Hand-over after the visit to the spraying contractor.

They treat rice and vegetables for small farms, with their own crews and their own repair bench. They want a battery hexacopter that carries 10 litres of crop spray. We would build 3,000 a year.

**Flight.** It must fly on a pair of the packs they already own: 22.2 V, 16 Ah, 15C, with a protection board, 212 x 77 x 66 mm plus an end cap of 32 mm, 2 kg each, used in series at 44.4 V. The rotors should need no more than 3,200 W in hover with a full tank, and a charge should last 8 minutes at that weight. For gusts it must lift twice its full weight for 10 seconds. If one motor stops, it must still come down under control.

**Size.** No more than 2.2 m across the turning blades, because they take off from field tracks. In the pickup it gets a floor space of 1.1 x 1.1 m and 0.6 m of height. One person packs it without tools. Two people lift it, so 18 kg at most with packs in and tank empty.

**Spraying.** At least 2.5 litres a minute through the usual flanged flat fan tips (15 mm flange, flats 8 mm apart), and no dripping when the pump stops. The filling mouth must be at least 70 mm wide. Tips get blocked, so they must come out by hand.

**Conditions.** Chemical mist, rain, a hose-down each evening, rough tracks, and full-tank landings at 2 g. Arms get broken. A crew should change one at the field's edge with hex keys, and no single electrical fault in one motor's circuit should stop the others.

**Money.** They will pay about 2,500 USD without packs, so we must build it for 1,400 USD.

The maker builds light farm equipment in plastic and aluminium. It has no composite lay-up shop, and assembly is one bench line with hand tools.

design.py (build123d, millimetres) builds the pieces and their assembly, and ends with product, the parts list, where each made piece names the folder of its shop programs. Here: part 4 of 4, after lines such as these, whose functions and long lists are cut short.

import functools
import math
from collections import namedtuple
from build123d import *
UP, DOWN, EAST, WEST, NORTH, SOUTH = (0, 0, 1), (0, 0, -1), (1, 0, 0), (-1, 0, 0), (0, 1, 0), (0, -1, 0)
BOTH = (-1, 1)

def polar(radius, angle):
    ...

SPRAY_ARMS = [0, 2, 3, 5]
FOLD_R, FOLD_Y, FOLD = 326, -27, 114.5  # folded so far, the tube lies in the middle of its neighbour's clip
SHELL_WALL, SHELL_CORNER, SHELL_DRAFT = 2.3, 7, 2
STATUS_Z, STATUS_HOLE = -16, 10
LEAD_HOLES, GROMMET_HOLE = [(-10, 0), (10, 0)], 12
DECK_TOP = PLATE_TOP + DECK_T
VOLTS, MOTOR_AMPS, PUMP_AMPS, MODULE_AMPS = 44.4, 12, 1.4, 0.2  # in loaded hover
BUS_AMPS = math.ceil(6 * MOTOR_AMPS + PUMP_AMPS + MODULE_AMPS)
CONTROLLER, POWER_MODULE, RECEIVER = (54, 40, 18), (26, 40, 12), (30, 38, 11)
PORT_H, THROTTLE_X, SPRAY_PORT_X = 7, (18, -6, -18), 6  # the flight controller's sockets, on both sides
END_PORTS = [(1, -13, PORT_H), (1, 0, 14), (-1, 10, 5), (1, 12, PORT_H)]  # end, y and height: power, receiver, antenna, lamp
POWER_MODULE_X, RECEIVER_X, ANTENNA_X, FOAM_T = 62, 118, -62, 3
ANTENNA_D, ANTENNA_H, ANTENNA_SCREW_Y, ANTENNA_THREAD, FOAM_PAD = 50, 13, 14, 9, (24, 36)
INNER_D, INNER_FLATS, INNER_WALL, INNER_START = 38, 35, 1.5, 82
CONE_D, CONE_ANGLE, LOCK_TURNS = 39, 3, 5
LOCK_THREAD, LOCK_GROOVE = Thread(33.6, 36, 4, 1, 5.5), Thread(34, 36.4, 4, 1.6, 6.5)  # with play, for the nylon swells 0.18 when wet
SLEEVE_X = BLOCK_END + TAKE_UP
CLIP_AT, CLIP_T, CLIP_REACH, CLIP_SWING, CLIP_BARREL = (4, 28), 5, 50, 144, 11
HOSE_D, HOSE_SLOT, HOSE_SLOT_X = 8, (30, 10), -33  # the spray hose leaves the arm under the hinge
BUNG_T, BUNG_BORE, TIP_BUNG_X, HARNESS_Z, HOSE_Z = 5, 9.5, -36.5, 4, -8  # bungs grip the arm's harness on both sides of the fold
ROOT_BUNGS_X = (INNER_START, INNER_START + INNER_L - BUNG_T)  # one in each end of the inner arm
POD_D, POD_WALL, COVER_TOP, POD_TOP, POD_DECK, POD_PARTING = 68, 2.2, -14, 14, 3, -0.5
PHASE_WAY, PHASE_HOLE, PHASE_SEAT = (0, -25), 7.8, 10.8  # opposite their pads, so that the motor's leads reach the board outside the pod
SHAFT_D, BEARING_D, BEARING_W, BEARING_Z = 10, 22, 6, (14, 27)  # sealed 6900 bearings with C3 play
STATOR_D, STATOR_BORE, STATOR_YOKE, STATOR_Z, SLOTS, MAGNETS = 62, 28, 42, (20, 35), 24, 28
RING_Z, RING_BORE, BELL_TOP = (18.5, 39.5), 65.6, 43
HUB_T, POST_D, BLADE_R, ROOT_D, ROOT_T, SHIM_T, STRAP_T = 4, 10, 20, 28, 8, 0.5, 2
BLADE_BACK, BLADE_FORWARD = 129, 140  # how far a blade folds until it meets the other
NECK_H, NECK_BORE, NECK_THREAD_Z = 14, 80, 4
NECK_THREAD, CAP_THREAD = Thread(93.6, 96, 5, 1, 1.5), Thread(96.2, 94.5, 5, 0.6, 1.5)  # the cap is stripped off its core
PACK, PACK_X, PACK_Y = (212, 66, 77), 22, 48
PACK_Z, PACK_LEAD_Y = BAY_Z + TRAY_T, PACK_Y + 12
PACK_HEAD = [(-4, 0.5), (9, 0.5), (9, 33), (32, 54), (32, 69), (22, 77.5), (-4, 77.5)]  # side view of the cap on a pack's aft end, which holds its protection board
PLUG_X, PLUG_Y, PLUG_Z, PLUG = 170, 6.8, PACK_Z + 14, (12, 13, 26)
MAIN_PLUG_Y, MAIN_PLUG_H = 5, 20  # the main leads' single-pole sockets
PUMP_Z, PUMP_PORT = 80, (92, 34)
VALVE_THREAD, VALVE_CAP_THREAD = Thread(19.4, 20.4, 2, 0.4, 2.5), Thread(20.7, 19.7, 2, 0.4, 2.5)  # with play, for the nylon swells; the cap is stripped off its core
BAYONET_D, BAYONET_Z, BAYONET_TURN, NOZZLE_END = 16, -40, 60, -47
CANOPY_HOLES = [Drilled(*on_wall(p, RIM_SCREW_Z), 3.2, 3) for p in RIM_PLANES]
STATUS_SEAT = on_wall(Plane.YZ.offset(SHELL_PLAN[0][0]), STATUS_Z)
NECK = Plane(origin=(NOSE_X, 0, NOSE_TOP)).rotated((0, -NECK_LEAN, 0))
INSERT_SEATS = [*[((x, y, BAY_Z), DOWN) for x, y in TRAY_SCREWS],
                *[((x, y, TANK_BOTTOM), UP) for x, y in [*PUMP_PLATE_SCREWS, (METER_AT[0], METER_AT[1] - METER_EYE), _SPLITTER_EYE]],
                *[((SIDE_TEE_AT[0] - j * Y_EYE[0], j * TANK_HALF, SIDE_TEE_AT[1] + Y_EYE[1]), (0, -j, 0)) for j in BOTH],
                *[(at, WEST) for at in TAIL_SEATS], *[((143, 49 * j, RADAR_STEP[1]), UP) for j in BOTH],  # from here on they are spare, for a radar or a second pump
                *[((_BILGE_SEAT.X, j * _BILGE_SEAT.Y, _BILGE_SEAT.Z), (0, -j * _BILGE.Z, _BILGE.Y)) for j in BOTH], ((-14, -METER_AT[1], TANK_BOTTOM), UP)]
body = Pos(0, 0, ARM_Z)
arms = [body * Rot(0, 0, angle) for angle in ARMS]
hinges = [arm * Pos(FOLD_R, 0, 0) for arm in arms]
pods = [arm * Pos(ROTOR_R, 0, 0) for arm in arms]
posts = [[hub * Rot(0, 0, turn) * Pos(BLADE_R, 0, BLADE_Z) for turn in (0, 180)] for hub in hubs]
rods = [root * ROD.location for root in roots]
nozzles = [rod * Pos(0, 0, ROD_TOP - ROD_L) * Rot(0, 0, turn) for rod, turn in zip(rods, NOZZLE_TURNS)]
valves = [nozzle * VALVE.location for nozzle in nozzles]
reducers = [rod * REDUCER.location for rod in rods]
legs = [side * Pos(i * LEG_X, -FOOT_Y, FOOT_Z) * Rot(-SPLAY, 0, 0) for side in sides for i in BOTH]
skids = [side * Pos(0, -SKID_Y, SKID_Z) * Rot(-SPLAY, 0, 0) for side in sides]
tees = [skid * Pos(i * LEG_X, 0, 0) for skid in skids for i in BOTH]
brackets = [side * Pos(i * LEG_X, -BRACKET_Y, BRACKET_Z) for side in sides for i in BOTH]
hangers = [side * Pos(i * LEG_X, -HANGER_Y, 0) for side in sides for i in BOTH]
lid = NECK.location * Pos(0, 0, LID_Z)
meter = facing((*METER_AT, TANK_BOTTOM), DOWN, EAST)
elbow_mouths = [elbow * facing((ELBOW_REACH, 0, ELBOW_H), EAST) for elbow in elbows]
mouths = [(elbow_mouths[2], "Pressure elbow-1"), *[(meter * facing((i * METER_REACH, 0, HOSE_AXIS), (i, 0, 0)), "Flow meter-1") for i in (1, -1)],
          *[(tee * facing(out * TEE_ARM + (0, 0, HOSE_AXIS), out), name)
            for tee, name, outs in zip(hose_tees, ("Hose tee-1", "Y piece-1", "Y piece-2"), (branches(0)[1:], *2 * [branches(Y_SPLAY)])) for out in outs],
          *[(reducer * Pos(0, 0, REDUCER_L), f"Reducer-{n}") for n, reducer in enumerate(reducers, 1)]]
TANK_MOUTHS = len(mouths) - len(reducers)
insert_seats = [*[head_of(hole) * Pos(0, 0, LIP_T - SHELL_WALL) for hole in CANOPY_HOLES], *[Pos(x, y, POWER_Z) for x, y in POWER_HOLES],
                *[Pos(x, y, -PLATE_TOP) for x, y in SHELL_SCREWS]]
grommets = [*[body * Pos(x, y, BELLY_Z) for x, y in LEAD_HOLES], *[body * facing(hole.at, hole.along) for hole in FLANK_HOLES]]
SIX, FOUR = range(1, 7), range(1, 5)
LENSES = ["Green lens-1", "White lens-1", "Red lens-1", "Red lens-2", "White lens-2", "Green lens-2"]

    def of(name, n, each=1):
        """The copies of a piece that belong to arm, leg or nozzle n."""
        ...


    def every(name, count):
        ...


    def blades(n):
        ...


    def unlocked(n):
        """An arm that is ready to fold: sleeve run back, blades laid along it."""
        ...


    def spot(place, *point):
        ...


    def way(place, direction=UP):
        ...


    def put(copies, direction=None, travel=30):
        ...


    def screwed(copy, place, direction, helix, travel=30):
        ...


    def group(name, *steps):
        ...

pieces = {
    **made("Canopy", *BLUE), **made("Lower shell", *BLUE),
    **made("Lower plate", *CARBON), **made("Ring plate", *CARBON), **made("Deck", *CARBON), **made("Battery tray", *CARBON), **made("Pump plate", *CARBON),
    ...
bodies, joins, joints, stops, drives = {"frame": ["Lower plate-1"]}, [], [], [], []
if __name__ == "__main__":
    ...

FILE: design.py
    for n, hinge, pod in zip(SIX, hinges, pods):
        near = (n - 2) % 6 + 1  # the arm toward which this one folds
        bodies[f"arm {n}"] = [LENSES[n - 1], *of("Bearing outer ring", n, 2), *[c for name in ("Clamp cap screw", "Motor screw", "Cover screw") for c in of(name, n, 4)],
                              *[f"{name}-{n}" for name in ("Hinge knuckle", "Outer arm", "Mouth bush", "Tip bung", "Tube pin", "Pod base", "Clamp cap", "Key screw", "Phase bung",
                                                           "Stator carrier", "Stator stack", "Stator windings", "Speed controller", "Heat pad", "Pod gasket", "Pod cover", "Lamp board")]]
        bodies[f"sleeve {n}"] = of("Lock sleeve", n)
        bodies[f"clip {n}"] = [f"{name}-{n}" for name in ("Stowage clip", "Clip bolt", "Clip nut", "Clip washer", "Clip wave washer")]
        bodies[f"rotor {n}"] = [*[f"{name}-{n}" for name in ("Bell", "Magnet ring", "Motor shaft", "Circlip", "Propeller hub", "Propeller strap")], *of("Hub screw", n, 4),
                                *of("Bearing inner ring", n, 2), *of("Blade bolt", n, 2), *of("Blade washer", n, 2), *of("Blade washer", n + 6, 2),
                                *of("Blade wave washer", n, 2), *of("Preload washer", n)]
        joints += [{"name": f"fold {n}", "type": "hinge", "on": "frame", "moves": f"arm {n}", "at": spot(hinge, 0, FOLD_Y, 0), "axis": DOWN, "range": [0, FOLD],
                    "after": {**unlocked(n), **unlocked(near), f"fold {near}": 90}},
                   {"name": f"lock {n}", "type": "screw", "on": f"arm {n}", "moves": f"sleeve {n}", "at": spot(hinge, SLEEVE_X, 0, 0), "axis": way(hinge, EAST),
                    "pitch": LOCK_THREAD.pitch, "range": [0, 360 * LOCK_TURNS]},  # turned further, it leaves the thread and stays on the tube
                   # The clip is swung out before folding, and the tube then snaps between its jaws
                   {"name": f"clip {n}", "type": "hinge", "on": "frame", "moves": f"clip {n}", "at": spot(hinge, *CLIP_AT, 0), "axis": DOWN, "range": [0, CLIP_SWING],
                    "holds_by": [f"Clip wave washer-{n}", f"Hinge base-{n}"], "after": unlocked(n)},
                   {"name": f"rotor {n}", "type": "hinge", "on": f"arm {n}", "moves": f"rotor {n}", "at": spot(pod, 0, 0, BEARING_Z[1]), "axis": UP if n % 2 else DOWN}]
        for letter, blade, post, washer in zip("ab", blades(n), posts[n - 1], of("Blade washer", n + 6, 2)):
            bodies[f"blade {n}{letter}"] = [blade]
            joints.append({"name": f"blade {n}{letter}", "type": "hinge", "on": f"rotor {n}", "moves": f"blade {n}{letter}", "at": spot(post), "axis": UP,
                           "range": [-BLADE_BACK, BLADE_FORWARD] if n % 2 else [-BLADE_FORWARD, BLADE_BACK], "holds_by": [washer, blade]})
        stops += [*[{"joint": f"fold {n}", "at": end, "between": [f"Hinge knuckle-{n}", f"Hinge base-{n}"]} for end in (0, FOLD)],
                  {"joint": f"lock {n}", "at": 0, "between": [f"Lock sleeve-{n}", f"Hinge base-{n}"]}]
        drives.append({"joint": f"rotor {n}", "by": [f"Stator stack-{n}", f"Magnet ring-{n}"], "rated": 1.1, "peak": 3, "speed": 6 * 6500})
        joins += [[f"Root clamp-{n}", f"Inner arm-{n}", "clamp"], [f"Root bung-{n + 6}", f"Inner arm-{n}", "press"],
                  *[[ring_, f"Stator carrier-{n}", "press"] for ring_ in of("Bearing outer ring", n, 2)],
                  *[[ring_, f"Motor shaft-{n}", "press"] for ring_ in of("Bearing inner ring", n, 2)],  # a push fit, kept by the circlip
                  [LENSES[n - 1], f"Lamp board-{n}", "glue"], [LENSES[n - 1], f"Pod base-{n}", "glue"],
                  *[[f"{a}-{n}", f"{b}-{n}", how] for a, b, how in (
                      ("Inner arm", "Hinge base", "glue"), ("Outer arm", "Hinge knuckle", "glue"), ("Pod base", "Outer arm", "clamp"), ("Clamp cap", "Outer arm", "clamp"),
                      ("Tube pin", "Hinge knuckle", "glue"), ("Root bung", "Inner arm", "press"), ("Mouth bush", "Outer arm", "press"),
                      ("Tip bung", "Pod base", "press"), ("Phase bung", "Pod base", "press"),
                      ("Stator stack", "Stator carrier", "glue"), ("Magnet ring", "Bell", "glue"), ("Motor shaft", "Bell", "press"), ("Circlip", "Motor shaft", "snap"))]]
    for n, k, valve in zip(FOUR, SPRAY_ARMS, valves):
        bodies[f"arm {k + 1}"] += [*of("Rod screw", n, 2), *of("Flange bush", n, 2), f"Release collar-{TANK_MOUTHS + n}", *[f"{name}-{n}" for name in (
            "Rod root", "Drop rod", "Rod pin", "Feed tube", "Reducer", "Inlet fitting", "Nozzle screw",
            "Nozzle body", "Diaphragm", "Valve plunger", "Valve spring", "Tip seal", "Spray tip", "Nozzle cap")]]
        bodies[f"valve cap {n}"] = of("Valve cap", n)  # hand-tight on the diaphragm's rim, and unscrewed to clean it
        joints.append({"name": f"valve cap {n}", "type": "screw", "on": f"arm {k + 1}", "moves": f"valve cap {n}", "at": spot(valve), "axis": way(valve),
                       "pitch": VALVE_THREAD.pitch, "range": [0, 1440], "comes_out": True})
        joins += [[f"{a}-{n}", f"{b}-{n}", how] for a, b, how in (
            ("Drop rod", "Rod root", "press"), ("Rod pin", "Rod root", "press"), ("Tip seal", "Nozzle cap", "press"),
            ("Feed tube", "Reducer", "press"), ("Feed tube", "Inlet fitting", "press"),  # held by the push-in fittings' collets
            ("Nozzle cap", "Nozzle body", "snap"),  # a bayonet with a detent
            ("Leg", "Leg socket", "glue"))]
        skid = f"Skid-{(n + 1) // 2}"
        joins += [[f"Skid sleeve-{n}", skid, "press"], [f"Skid plug-{n}", skid, "press"], *[[pin, f"Leg-{n}", "press"] for pin in of("Leg pin", n, 2)],
                  [f"Battery strap-{n}", f"Battery-{(n + 1) // 2}", "tie"]]  # each strap also loops through two slots of the tray
    for n, (seat, module) in enumerate((("Deck", "Flight controller"), ("Deck", "Flight controller"), ("Deck", "Power module"), ("Ring plate", "Receiver")), 1):
        joins += [[f"Damping pad-{n}", f"{seat}-1", "glue"], [f"Damping pad-{n}", f"{module}-1", "glue"]]
    joins += [*[[insert, "Tank-1", "press"] for insert in every("Tank insert", len(INSERT_SEATS))],  # knurled, and melted into their moulded pockets
              ["Tank outlet-1", "Tank-1", "weld"],
              *[[f"Release collar-{n}", fitting, "press"] for n, (_, fitting) in enumerate(mouths, 1)],  # collars come captive in their fittings
              *[[nut, "Ring plate-1", "press"] for nut in every("Press nut", 4)], ["Status lamp-1", "Lower shell-1", "glue"],
              ["Cap vent-1", "Filler cap-1", "snap"], ["Cap gasket-1", "Filler cap-1", "press"], ["Strainer-1", "Drain plug-1", "press"]]
    for n in (1, 2):
        joins += [[f"Suction collar-{n}", f"Suction elbow-{n}", "press"], [f"Cable pad-{n}", "Lower shell-1", "glue"],
                  [f"Battery plug-{n}", "Battery socket-1", "press"]]  # held by its sprung contacts and pulled by hand
    joins += [*[[copy, "Lower shell-1", "snap"] for copy in every("Grommet", len(grommets))],
              *[[copy, "Lower shell-1", "press"] for copy in every("Shell insert", len(insert_seats))]]  # knurled and melted in
    bodies["pump rotor"], bodies["filler cap"] = ["Pump rotor-1"], ["Filler cap-1", "Cap gasket-1", "Cap vent-1"]
    joints += [{"name": "pump", "type": "hinge", "on": "frame", "moves": "pump rotor", "at": [0, 0, PUMP_Z], "axis": EAST},
               {"name": "filler", "type": "screw", "on": "frame", "moves": "filler cap", "at": spot(lid), "axis": way(lid),
                "pitch": NECK_THREAD.pitch, "range": [0, 720], "comes_out": True}]
    drives.append({"joint": "pump", "by": ["Pump-1", "Pump rotor-1"], "rated": 0.15, "peak": 0.3, "speed": 6 * 3500})

    # Frame, power board and lower shell
    order = [put("Lower plate-1"), put(every("Root clamp", 6), UP), put(every("Lower plate screw", 24), DOWN),
             group("shell", put("Lower shell-1"), *[put(f"Shell insert-{n}", way(seat), 10) for n, seat in enumerate(insert_seats, 1)],
                   *[put(f"Grommet-{n}", way(seat, DOWN)) for n, seat in enumerate(grommets, 1)],
                   put(every("Cable pad", 2), DOWN), put("Status lamp-1", tuple(-Vector(STATUS_SEAT[1])))),
             put("@shell", DOWN, 90), put(every("Shell screw", 4), UP), put(every("Leg socket", 4), DOWN), put(every("Leg socket screw", 16), UP),
             group("power", put("Power board-1")), put("@power", UP, 90), put(every("Board screw", 4), UP, 90)]
    # Landing gear
    for n, leg, bracket, tee in zip(FOUR, legs, brackets, tees):
        order += [group(f"leg {n}", put(f"Leg-{n}"), put(of("Leg pin", n, 2), way(leg, EAST))),
                  put(f"@leg {n}", way(leg, DOWN), 50), put(f"Leg bolt-{n}", way(leg, EAST), 35), put(f"Leg nut-{n}", way(leg, WEST), 8),
                  put(f"Tank bracket-{n}", way(bracket, NORTH)), put(f"Bracket cap-{n}", way(bracket, SOUTH)), put(of("Bracket bolt", n, 2), way(bracket, SOUTH)),
                  put(of("Bracket nut", n, 2), way(bracket, NORTH)), put(f"Skid tee-{2 * n - 1}", way(tee, NORTH))]
    for n, skid in enumerate(skids, 1):
        order += [put(f"Skid-{n}", way(skid, SOUTH)), put(of("Skid tee", n, 4)[1::2], way(skid, SOUTH)), put(of("Tee bolt", n, 4) + of("Skid bolt", n, 2), way(skid, SOUTH), 40),
                  put(of("Tee nut", n, 6), way(skid, NORTH))]
        for sleeve, plug, out in zip(of("Skid sleeve", n, 2), of("Skid plug", n, 2), (WEST, EAST)):
            order += [put(sleeve, way(skid, out), 180), put(plug, way(skid, out))]
    # Tank with pump, fittings and tray
    inserts = every("Tank insert", len(INSERT_SEATS))
    collars = [put(f"Release collar-{n}", way(mouth), 8) for n, (mouth, _) in enumerate(mouths[:TANK_MOUTHS], 1)]
    order += [group("pump", put(["Pump-1", "Pump rotor-1"]), put("Suction elbow-2", SOUTH), put("Pressure elbow-1", NORTH),
                    put("Pump plate-1", UP), put(every("Pump screw", 4), UP)),
              group("drain", put("Drain plug-1"), put(["Drain seal-1", "Strainer-1"], UP)),
              group("tank", put("Tank-1"),
                    *[put([c for c, (_, into) in zip(inserts, INSERT_SEATS) if into == side], tuple(-Vector(side))) for side in dict.fromkeys(into for _, into in INSERT_SEATS)],
                    put("Tank outlet-1", DOWN), put("@drain", DOWN), put("Suction elbow-1", DOWN),
                    put(every("Pump spacer", 4), DOWN), put("@pump", DOWN), put(every("Pump plate screw", 4), DOWN, 15),
                    put("Flow meter-1", DOWN), put("Fitting screw-1", DOWN), *collars[:3], put("Hose tee-1", WEST), put("Fitting screw-2", DOWN),
                    put("Y piece-1", SOUTH), put("Fitting screw-3", SOUTH), put("Y piece-2", NORTH), put("Fitting screw-4", NORTH), *collars[3:],
                    *[put(f"Suction collar-{n}", way(mouth), 8) for n, mouth in enumerate(elbow_mouths[:2], 1)],
                    put("Battery tray-1", UP, 50), put("Battery socket-1", UP), put(every("Tray screw", 2) + every("Battery socket screw", 2), UP), put(every("Tail screw", 2), EAST)),
              put("@tank", DOWN, 340),
              *[{"put": [f"Hanger nut-{n}"], "path": [[0, 0, 12], way(hanger, (0, 16, 45)), way(hanger, ((-1) ** n * 200, 0, 0))]} for n, hanger in zip(FOUR, hangers)],
              put(every("Hanger washer", 4), DOWN), put(every("Hanger bolt", 4), DOWN, 60)]
    # Motors and arms
    for n, arm in zip(SIX, arms):
        out, back, left, right = (way(arm, d) for d in (EAST, WEST, NORTH, SOUTH))
        outer, inner = of("Bearing outer ring", n, 2), of("Bearing inner ring", n, 2)
        order += [group(f"bell {n}", put(f"Bell-{n}"), put(f"Motor shaft-{n}", UP, 40), put(f"Magnet ring-{n}", DOWN, 40)),
                  group(f"motor {n}", put(f"Stator carrier-{n}"), put([outer[1], inner[1]], UP), put([f"Stator stack-{n}", f"Stator windings-{n}"], UP),
                        put(f"Preload washer-{n}", UP), put(f"@bell {n}", UP, 40), put([outer[0], inner[0]], DOWN), put(f"Circlip-{n}", DOWN, 10)),
                  group(f"lamp {n}", put(LENSES[n - 1]), put(f"Lamp board-{n}", back)),
                  group(f"root {n}", put(f"Inner arm-{n}"), put(f"Root bung-{n}", back), put(f"Root bung-{n + 6}", out), put(f"Hinge base-{n}", out, 60),
                        put(of("Hinge screw", n, 4)[::2], right), put(of("Hinge screw", n, 4)[1::2], left), put(f"Stowage clip-{n}", left),
                        put([f"Clip washer-{n}", f"Clip wave washer-{n}"], left), put(f"Clip bolt-{n}", UP, 60), put(f"Clip nut-{n}", DOWN)),
                  group(f"pod {n}", put(f"Pod base-{n}"), put(f"Tip bung-{n}", back, 60), put(f"Phase bung-{n}", UP), put(f"@motor {n}", UP), put(of("Motor screw", n, 4), DOWN, 40)),
                  group(f"arm {n}", put(f"Outer arm-{n}"), put(f"Mouth bush-{n}", back), put(f"Hinge knuckle-{n}", back, 70), put(f"Tube pin-{n}", right),
                        put(f"@root {n}", back, 60), put(f"Pivot bolt-{n}", UP, 60), put(f"Pivot nut-{n}", DOWN), screwed(f"Lock sleeve-{n}", arm, EAST, LOCK_THREAD, 340),
                        put(f"@pod {n}", DOWN, 70), put(f"Clamp cap-{n}", UP), put([*of("Clamp cap screw", n, 4), f"Key screw-{n}"], UP),
                        put(f"@lamp {n}", DOWN), put(f"Speed controller-{n}", DOWN), put([f"Heat pad-{n}", f"Pod gasket-{n}"], DOWN),
                        put(f"Pod cover-{n}", DOWN), put(of("Cover screw", n, 4), DOWN)),
                  put(f"Arm collar-{n}", UP, 60), put(f"@arm {n}", out, 100)]
    # Ring plate and avionics
    order += [group("ring", put("Ring plate-1"), put(every("Press nut", 4), DOWN)), put("@ring", UP),
              put(every("Ring plate screw", 12) + every("Root clamp screw", 12) + every("Limit screw", 6), UP, 50),
              group("deck", put("Deck-1"), put(every("Standoff", 2) + every("Damping pad", 3), UP), put("Satellite antenna-1", UP), put(every("Standoff screw", 2), DOWN)),
              put("@deck", UP), put([*every("Deck screw", 4), "Damping pad-4"], UP), put(["Flight controller-1", "Power module-1", "Receiver-1"], UP)]
    # Drop rods and nozzles
    for n, rod, nozzle, valve, reducer in zip(FOUR, rods, nozzles, valves, reducers):
        order += [group(f"tip {n}", put(f"Nozzle cap-{n}"), put(f"Spray tip-{n}", way(rod)), put(f"Tip seal-{n}", way(rod))),
                  group(f"lance {n}", put(f"Drop rod-{n}"), {**put(f"Feed tube-{n}"), "in_place": "threaded"}),  # the tube stands out below, and is plugged in first
                  group(f"rod {n}", put(f"Nozzle body-{n}"), *[put(f"{name}-{n}", way(valve)) for name in ("Diaphragm", "Valve plunger", "Valve spring")],
                        screwed(f"Valve cap-{n}", valve, UP, VALVE_THREAD),
                        {**put(f"@tip {n}", way(rod, DOWN)), "turn": {"at": spot(nozzle), "axis": way(rod), "angle": -BAYONET_TURN}},
                        put(f"Inlet fitting-{n}", way(rod)), put(f"@lance {n}", way(rod)), put(f"Nozzle screw-{n}", way(nozzle, NORTH)),
                        put(f"Reducer-{n}", way(reducer)), put(f"Release collar-{TANK_MOUTHS + n}", way(reducer))),
                  put(f"Rod root-{n}", DOWN), put(of("Flange bush", n, 2), DOWN), put(of("Rod screw", n, 2), DOWN), put(f"@rod {n}", way(rod, DOWN), 40),
                  put(f"Rod pin-{n}", way(rod, SOUTH))]
    # Canopy, propellers, batteries and filler cap
    order += [put("Canopy-1", UP, 90), *[put(f"Rim screw-{n}", tuple(-Vector(hole.along))) for n, hole in zip(FOUR, CANOPY_HOLES)],
              put(every("Propeller hub", 6), UP), put(every("Hub screw", 24), UP), put(of("Blade washer", 1, 12), UP), put(every("Blade CCW", 6) + every("Blade CW", 6), UP),
              put(of("Blade washer", 2, 12), UP), put(every("Blade wave washer", 12), UP), put(every("Propeller strap", 6), UP), put(every("Blade bolt", 12), UP),
              put(every("Battery", 2), EAST, 260), {"put": every("Battery strap", 4), "in_place": "threaded"}, put(every("Battery plug", 2), EAST),
              group("cap", put("Filler cap-1"), put("Cap gasket-1", way(lid, DOWN)), put("Cap vent-1", way(lid))), screwed("@cap", lid, UP, NECK_THREAD)]

    # Rails: two 6S packs in series give 44.4 V (74 A in hover); a pair of 10 mm2 leads, which the packs' protection boards guard, takes it to the power board.
    #   Every branch has its own fuse, so that one fault leaves the others running: six speed controllers (60 A fuse, XT60, AWG12; 12 A each, 54 A for seconds),
    #   the pump and its driver (3 A fuse) and the power module (1 A fuse).
    # Each speed controller drives its motor (AWG14) and makes 12 V for its gates and its lamp (0.1 A at most) and 3.3 V for itself.
    #   It measures its current on a shunt, holds it to 54 A, trips on a stall, and reports current, speed and temperature to the flight controller.
    # The flight controller holds the sum of the six to 140 A, and to 210 A for 10 s (twice the take-off weight in thrust), and corrects the compass by it.
    # The power module gives 5 V 3 A to the flight controller, and through that to receiver, satellite antenna, status lamp and flow meter.
    # The flight controller sends each speed controller and the pump a throttle pulse. The radio stops the motors; the battery plugs isolate them.
    harnesses = []

    def lead(copy, place, at, out, by="lead", **more):
        """A wire's end on a bought unit, in the frame of place."""
        return {"on": copy, "by": by, "at": spot(place, *at), "out": way(place, out), **more}

    def port(at, out, by, label, **more):
        """A socket on the flight controller."""
        return lead("Flight controller-1", body, at, out, by, row=NORTH if out[0] else EAST, keyed=f"label {label}", after="Flight controller-1", **more)

    def on_board(copy, ref, **more):
        return {"board": copy, "ref": ref, **more}

    def along(place, *points):
        return [spot(place, *point) for point in points]

    def harness(name, first, last, via, dressed=False, **more):
        run = ["a", *via, "b"]
        harnesses.append({"name": name, "ends": {"a": first, "b": last}, "runs": [{"via": run, "dressed": True} if dressed else run], **more})

    def wires(size, amps, *cores):
        """Each core is its net, its pin at either end and its colour."""
        return [[net, f"a.{first}", f"b.{last}", f"{size} {colour}", amps] for net, first, last, colour in cores]

    def cable(kind, d, amps, *cores):
        return [{"kind": kind, "d": d, "from": "a", "to": "b", "cores": [[net, str(first), str(last), colour, amps] for net, first, last, colour in cores]}]

    def pin_to_pin(*nets):
        return [(net, pin, pin, {"+5V": "red", "GND": "black"}.get(net, ("white", "yellow", "green", "blue")[pin % 4])) for pin, net in enumerate(nets, 1)]

    def hose(name, first, last, via, d=HOSE_D, **more):
        ends = [lead(collar, mouth, (0, 0, 0), UP, "fitting") for collar, mouth in (first, last)]
        harness(name, *ends, via, cables=[{"kind": "clear PU hose", "d": d, "from": "a", "to": "b"}], **more)

    def sealed(n, dx):
        """A cable is sealed into grommet n with silicone, which also takes the pull off its plug."""
        return {"seal": {"by": "glue", "on": f"Grommet-{n}", "at": spot(Pos(dx, 0, 0) * grommets[n - 1]), "along": way(grommets[n - 1])}}

    def collar(n):
        return f"Release collar-{n}", mouths[n - 1][0]

    floor, PORT_Z, SIDE, END = Location(), DECK_TOP + FOAM_T + PORT_H, CONTROLLER[1] / 2, CONTROLLER[0] / 2
    for n, arm, pod, x, j in zip(SIX, arms, pods, THROTTLE_X + THROTTLE_X[::-1], (1, 1, 1, -1, -1, -1)):
        esc = f"Speed controller-{n}"
        coil = [(FOLD_R + 28 + 12 * k, *polar(8, 45 * k)) for k in range(24)]  # it lies loosely coiled in the outer tube, which gives the fold its length
        bungs = {name: {"by": f"Root bung-{copy}", "at": spot(arm, at + BUNG_T / 2, 0, HARNESS_Z), "along": way(arm, EAST)}
                 for name, copy, at in zip(("root", "hinge"), (n, n + 6), ROOT_BUNGS_X)}
        harnesses.append({
            "name": f"Arm {n}", "after": f"@lamp {n}",  # its slack is drawn out through the tip bung to solder the board outside the pod, and pushed back
            "ends": {"bus": on_board("Power board-1", f"J{n + 2}", after=f"@arm {n}", keyed=f"label M{n}"), "supply": on_board(esc, "J1", out=way(pod, (-0.6, 0, 0.8))),
                     "command": port((x, j * SIDE, PORT_Z), (0, j, 0), "Dupont 4", f"M{n}"), "throttle": on_board(esc, "J2", out=UP)},
            "holds": {**bungs, "tip": {"by": f"Tip bung-{n}", "at": spot(pod, TIP_BUNG_X + BUNG_T / 2, 0, 0), "along": way(arm, EAST), "after": esc}},
            "runs": [["bus", 62, spot(arm, 56, 0, 9), "root"], ["command", 70 if n % 3 == 2 else 95, spot(body, x, j * 48, 24), spot(arm, 66, 0, 12), "root"],
                     {"via": ["root", 230, "hinge", 394, *along(arm, *coil), "tip"], "cover": "braid"},
                     ["tip", 17, "supply"], ["tip", 14, "throttle"]],
            "wires": [[f"ARM{n}>VBAT", "bus.2", "supply.2", "AWG12 silicone red", MOTOR_AMPS], ["GND", "bus.1", "supply.1", "AWG12 silicone black", MOTOR_AMPS],
                      ["PWM", "command.1", "throttle.1", "AWG26 silicone white", 0.01], ["TELE", "command.4", "throttle.2", "AWG26 silicone yellow", 0.01],
                      ["GND", "command.3", "throttle.3", "AWG26 silicone black", 0.01]]})
        seal = {"by": "glue", "on": f"Phase bung-{n}", "at": spot(pod, *PHASE_WAY, POD_TOP - POD_DECK / 2), "along": DOWN}  # silicone fills the gaps between the leads
        harness(f"Motor {n}", lead(f"Stator windings-{n}", pod, (*PHASE_WAY, STATOR_Z[0] - 2), DOWN, row=way(pod, EAST), pitch=2.4), on_board(esc, "J3", out=UP),
                [5.5, "seal", 90, *along(pod, (-9, -11, 1), (8, 3, 0))], after=f"@motor {n}", holds={"seal": seal},
                wires=wires("AWG14 silicone", 17, *[(phase, pin, pin, colour) for pin, (phase, colour) in enumerate(zip("UVW", ("blue", "yellow", "orange")), 1)]))
        harness(f"Lamp {n}", on_board(esc, "J4", out=UP), on_board(f"Lamp board-{n}", "J1", out=way(pod, WEST)),
                [70, *along(pod, (25, 0, -5), (13, 0, -5), (8, 6, -4), (2, 0, -3), (8, -6, -1), (13, 0, 0), (30, 0, 0))], dressed=True, after=f"@lamp {n}",
                wires=wires("AWG26 silicone", 0.1, ("+12V", 1, 1, "red"), ("GND", 2, 2, "black")))
    harnesses.append({  # soldered to the board on the bench, and sleeved together so that their fields cancel at the compass
        "name": "Main leads", "after": "Power board-1",
        "ends": {"plus": on_board("Power board-1", "J1", out=DOWN), "minus": on_board("Power board-1", "J2", out=DOWN),
                 "socket": lead("Battery socket-1", floor, (PLUG_X - 20, 0, PACK_Z + MAIN_PLUG_H), WEST, "bullet", row=NORTH, pitch=2 * MAIN_PLUG_Y, amps=150, mm2=10,
                                keyed="a pin on plus, a socket on minus", after="@tank")},
        "holds": {"pair": {"at": [30, 0, 315], "along": [1, 0, -1]}},
        "runs": [["plus", 80, [LEAD_HOLES[0][0], 0, 358], "pair"], ["minus", 68, [LEAD_HOLES[1][0], 0, 358], "pair"], {"via": ["pair", 135, "socket"], "cover": "sleeve"}],
        "wires": [["VBAT", "plus.1", "socket.1", "10 mm2 silicone red", BUS_AMPS], ["GND", "minus.1", "socket.2", "10 mm2 silicone black", BUS_AMPS]]})
    for n, j in enumerate(BOTH, 1):
        harness(f"Pack {n}", lead(f"Battery-{n}", floor, (PACK_X + PACK[0] / 2 + PACK_HEAD[1][0], j * PACK_LEAD_Y, PLUG_Z + 2), EAST, row=UP, pitch=8),
                lead("Battery socket-1", floor, (PLUG_X + PLUG[0], j * PLUG_Y, PLUG_Z), EAST, "XT90", drawn=f"Battery plug-{n}",
                     row=UP, amps=150, mm2=10, keyed="either pack fits either side"),
                [114, [182, j * PACK_LEAD_Y, PLUG_Z], [206, j * 33, PLUG_Z - 2]],
                wires=wires("10 mm2 silicone", BUS_AMPS, (("SERIES", "VBAT")[n - 1], 1, 1, "black"), (("GND", "SERIES")[n - 1], 2, 2, "black")))
    LAST = "Flight controller-1"
    harness("Module supply", on_board("Power board-1", "J10", keyed="label AUX"),
            lead("Power module-1", body, (POWER_MODULE_X, POWER_MODULE[1] / 2, PORT_Z), NORTH, "XT30", row=EAST, after=LAST),
            [125, *along(body, (8, 32, 5), (30, 52, 26), (52, 48, PORT_Z))], after="@ring",
            wires=wires("AWG20 silicone", MODULE_AMPS, ("VAUX", 2, 2, "red"), ("GND", 1, 1, "black")))
    for (i, y, z), (name, at, out, length, via, amps, nets) in zip(END_PORTS, (
            ("Power module", (POWER_MODULE_X, -POWER_MODULE[1] / 2, PORT_Z), SOUTH, 55, ((53, -35, PORT_Z), (43, -22, PORT_Z)), 1, ("+5V", "VSENSE", "GND")),
            ("Receiver", (RECEIVER_X - RECEIVER[0] / 2, 0, PORT_Z - 3), WEST, 80, ((80, 0, 47), (50, 0, 47)), 0.2, ("+5V", "SBUS", "TELEMETRY", "GND")),
            ("Satellite antenna", (ANTENNA_X, ANTENNA_D / 2, 47), NORTH, 65, ((-54, 40, 42), (-44, 24, 37)), 0.1, ("+5V", "CANH", "CANL", "GND")),
            ("Status lamp", (STATUS_SEAT[0][0] - 10, 0, STATUS_Z), WEST, 150, ((100, 0, -14), (60, 6, 10), (39, 12, 26)), 0.06, ("+5V", "STATUS", "GND")))):
        harness(name, lead(f"{name}-1", body, at, out), port((i * END, y, PORT_Z - PORT_H + z), (i, 0, 0), f"JST GH {len(nets)}", name), [length, *along(body, *via)],
                after=LAST, wires=wires("AWG26 silicone", amps, *pin_to_pin(*nets)))

    # The tank's three cables part from the airframe at sealed plug pairs, which hang under the belly
    for name, inner, rise, j, dx, x, plug, outer, fall, kind, d, amps, cores in (
            ("Pump supply", on_board("Power board-1", "J9", keyed="label PUMP"), [95, *along(body, (-12, -38, -4), (-11, -58, -28))], -1, 1.8, -2, "M8 3",
             lead("Pump-1", floor, (64, -22.2, PUMP_Z + 9), SOUTH), 300, "2x0.5 cable", 4, PUMP_AMPS, (("VPUMP", 2, 1, "red"), ("GND", 1, 3, "black"))),
            ("Pump throttle", port((SPRAY_PORT_X, -SIDE, PORT_Z), SOUTH, "Dupont 3", "PUMP"), [108, *along(body, (0, -54, 24), (-14, -57, -24))], -1, -2.2, -15, "M8 4",
             lead("Pump-1", floor, (58, -22.2, PUMP_Z + 9), SOUTH), 300, "2x0.14 cable", 3, 0.01, (("PUMP", 1, 1, "white"), ("GND", 3, 3, "black"))),
            ("Flow meter", port((SPRAY_PORT_X, SIDE, PORT_Z), NORTH, "Dupont 3", "FLOW"), [108, *along(body, (0, 54, 24), (-14, 57, -24))], 1, -2.2, -10, "M8 4",
             lead("Flow meter-1", meter, (0, -16, 10), SOUTH), 280, "3x0.14 cable", 3, 0.02, pin_to_pin("FLOW", "+5V", "GND"))):
        pair, hang = {"by": plug, "at": [x, j * 135, 312], "keyed": f"label {name}"}, Vector(0, j * 0.4, -1)
        harness(name, {**inner, "fitted_in_place": True}, {**pair, "out": list(-hang), "mates": f"{name} lead.a"}, [*rise, "seal", 58],
                after="@ring", holds=sealed(4 if j < 0 else 7, dx), cables=cable(kind, d, amps, *cores))
        harness(f"{name} lead", {**pair, "out": list(hang), "mates": f"{name}.b"}, outer, [fall, [x + 16, j * 166, 245], [x + 26, j * 164, 205], [35 + dx, j * 122, 156]],
                after="@ring", cables=cable(kind, d, amps, *[(net, pin, core, colour) for core, (net, _, pin, colour) in enumerate(cores, 1)]))

    hose("Suction hose", *zip(every("Suction elbow", 2), [mouth * Pos(0, 0, -5) for mouth in elbow_mouths]), [122], 12)
    hose("Pump hose", collar(1), collar(2), [73])
    for j, side, first, last, length in ((-1, "Left", 4, 6, 260), (1, "Right", 5, 9, 175)):
        hose(f"{side} feed hose", collar(first), collar(last), [length, [-66, j * 104, 128], [-32, j * 154, 166]])
    for n, k, mouth, i, j in zip(FOUR, SPRAY_ARMS, (11, 10, 8, 7), (1, -1, -1, 1), (1, 1, -1, -1)):
        arm, outlet = arms[k], (4 if j < 0 else 7) + i
        grips = {"belly": {"by": f"Grommet-{outlet}", "at": spot(grommets[outlet - 1], 0, 0, SHELL_WALL / 2), "along": way(grommets[outlet - 1])},
                 "arm": {"by": f"Root bung-{k + 1}", "at": spot(arm, INNER_START + BUNG_T / 2, 0, HOSE_Z), "along": way(arm, EAST)}}
        rise = [[x, j * y, z] for x, y, z in (((14, 166, 275), (14, 136, 335)) if i > 0 else ((-34, 168, 268), (-35, 134, 338)))]
        turn = [spot(body, x, j * y, z) for x, y, z in (((19, 57, -35), (34, 41, -25), (52, 34, -13)) if i > 0 else ((-31, 60, -35), (-35, 43, -25), (-52, 34, -13)))]
        hose(f"Nozzle hose {n}", collar(mouth), collar(TANK_MOUTHS + n),
             [180, *rise, "belly", 103 if i > 0 else 95, *turn, "arm", 612,
              *along(arm, (240, 0, -6), (FOLD_R + HOSE_SLOT_X, 0, -17), (320, 0, -42), (390, 0, -78), (470, 0, -82), (590, 0, -48))],
             holds=grips, after="@ring")

    def all_six(joint, value):
        return {joint.format(n): value for n in SIX}

    product = {
        "name": "Six-rotor crop spraying drone, 10 litres",
        "yearly": 3000,
        "pieces": pieces, "bodies": bodies, "joins": joins, "joints": joints, "stops": stops, "drives": drives, "order": order, "harnesses": harnesses,
        "balances": True,
        "tools": [{"on": "Tank-1", "at": [0, 0, 200], "payload_kg": 10}],
        "carries": [{"on": ["Tank-1"], "newtons": 100}],
        "show": [{"move": {**all_six("rotor {}", 1440), "pump": 1440}, "seconds": 3, "steady": True},
                 {"move": {**all_six("blade {}a", 90), **all_six("blade {}b", -90), **all_six("lock {}", 360 * LOCK_TURNS)}, "seconds": 0.8},
                 {"move": all_six("fold {}", FOLD), "seconds": 1.4}, {"move": all_six("fold {}", 0), "seconds": 1.2},
                 {"move": {**all_six("blade {}a", 0), **all_six("blade {}b", 0), **all_six("lock {}", 0)}, "seconds": 0.8}],
        "spec": {"grams": 16000, "volts": VOLTS, "watts": 3200,  # 26 kg at take-off, less 10 litres
                 "loads": [{"on": "Propeller hub-1", "newtons": 110, "way": UP, "at": spot(pods[0], 0, 0, BELL_TOP + HUB_T)},  # a rotor's full thrust
                           {"in": "Nozzle body-1", "bar": 5}],
                 "flows": [{"of": "water", "bar": 0.02, "in": spot(NECK.location, 0, 0, NECK_H / 2), "out": spot(elbow_mouths[0], 0, 0, -2), "bore": 5}]},
    }
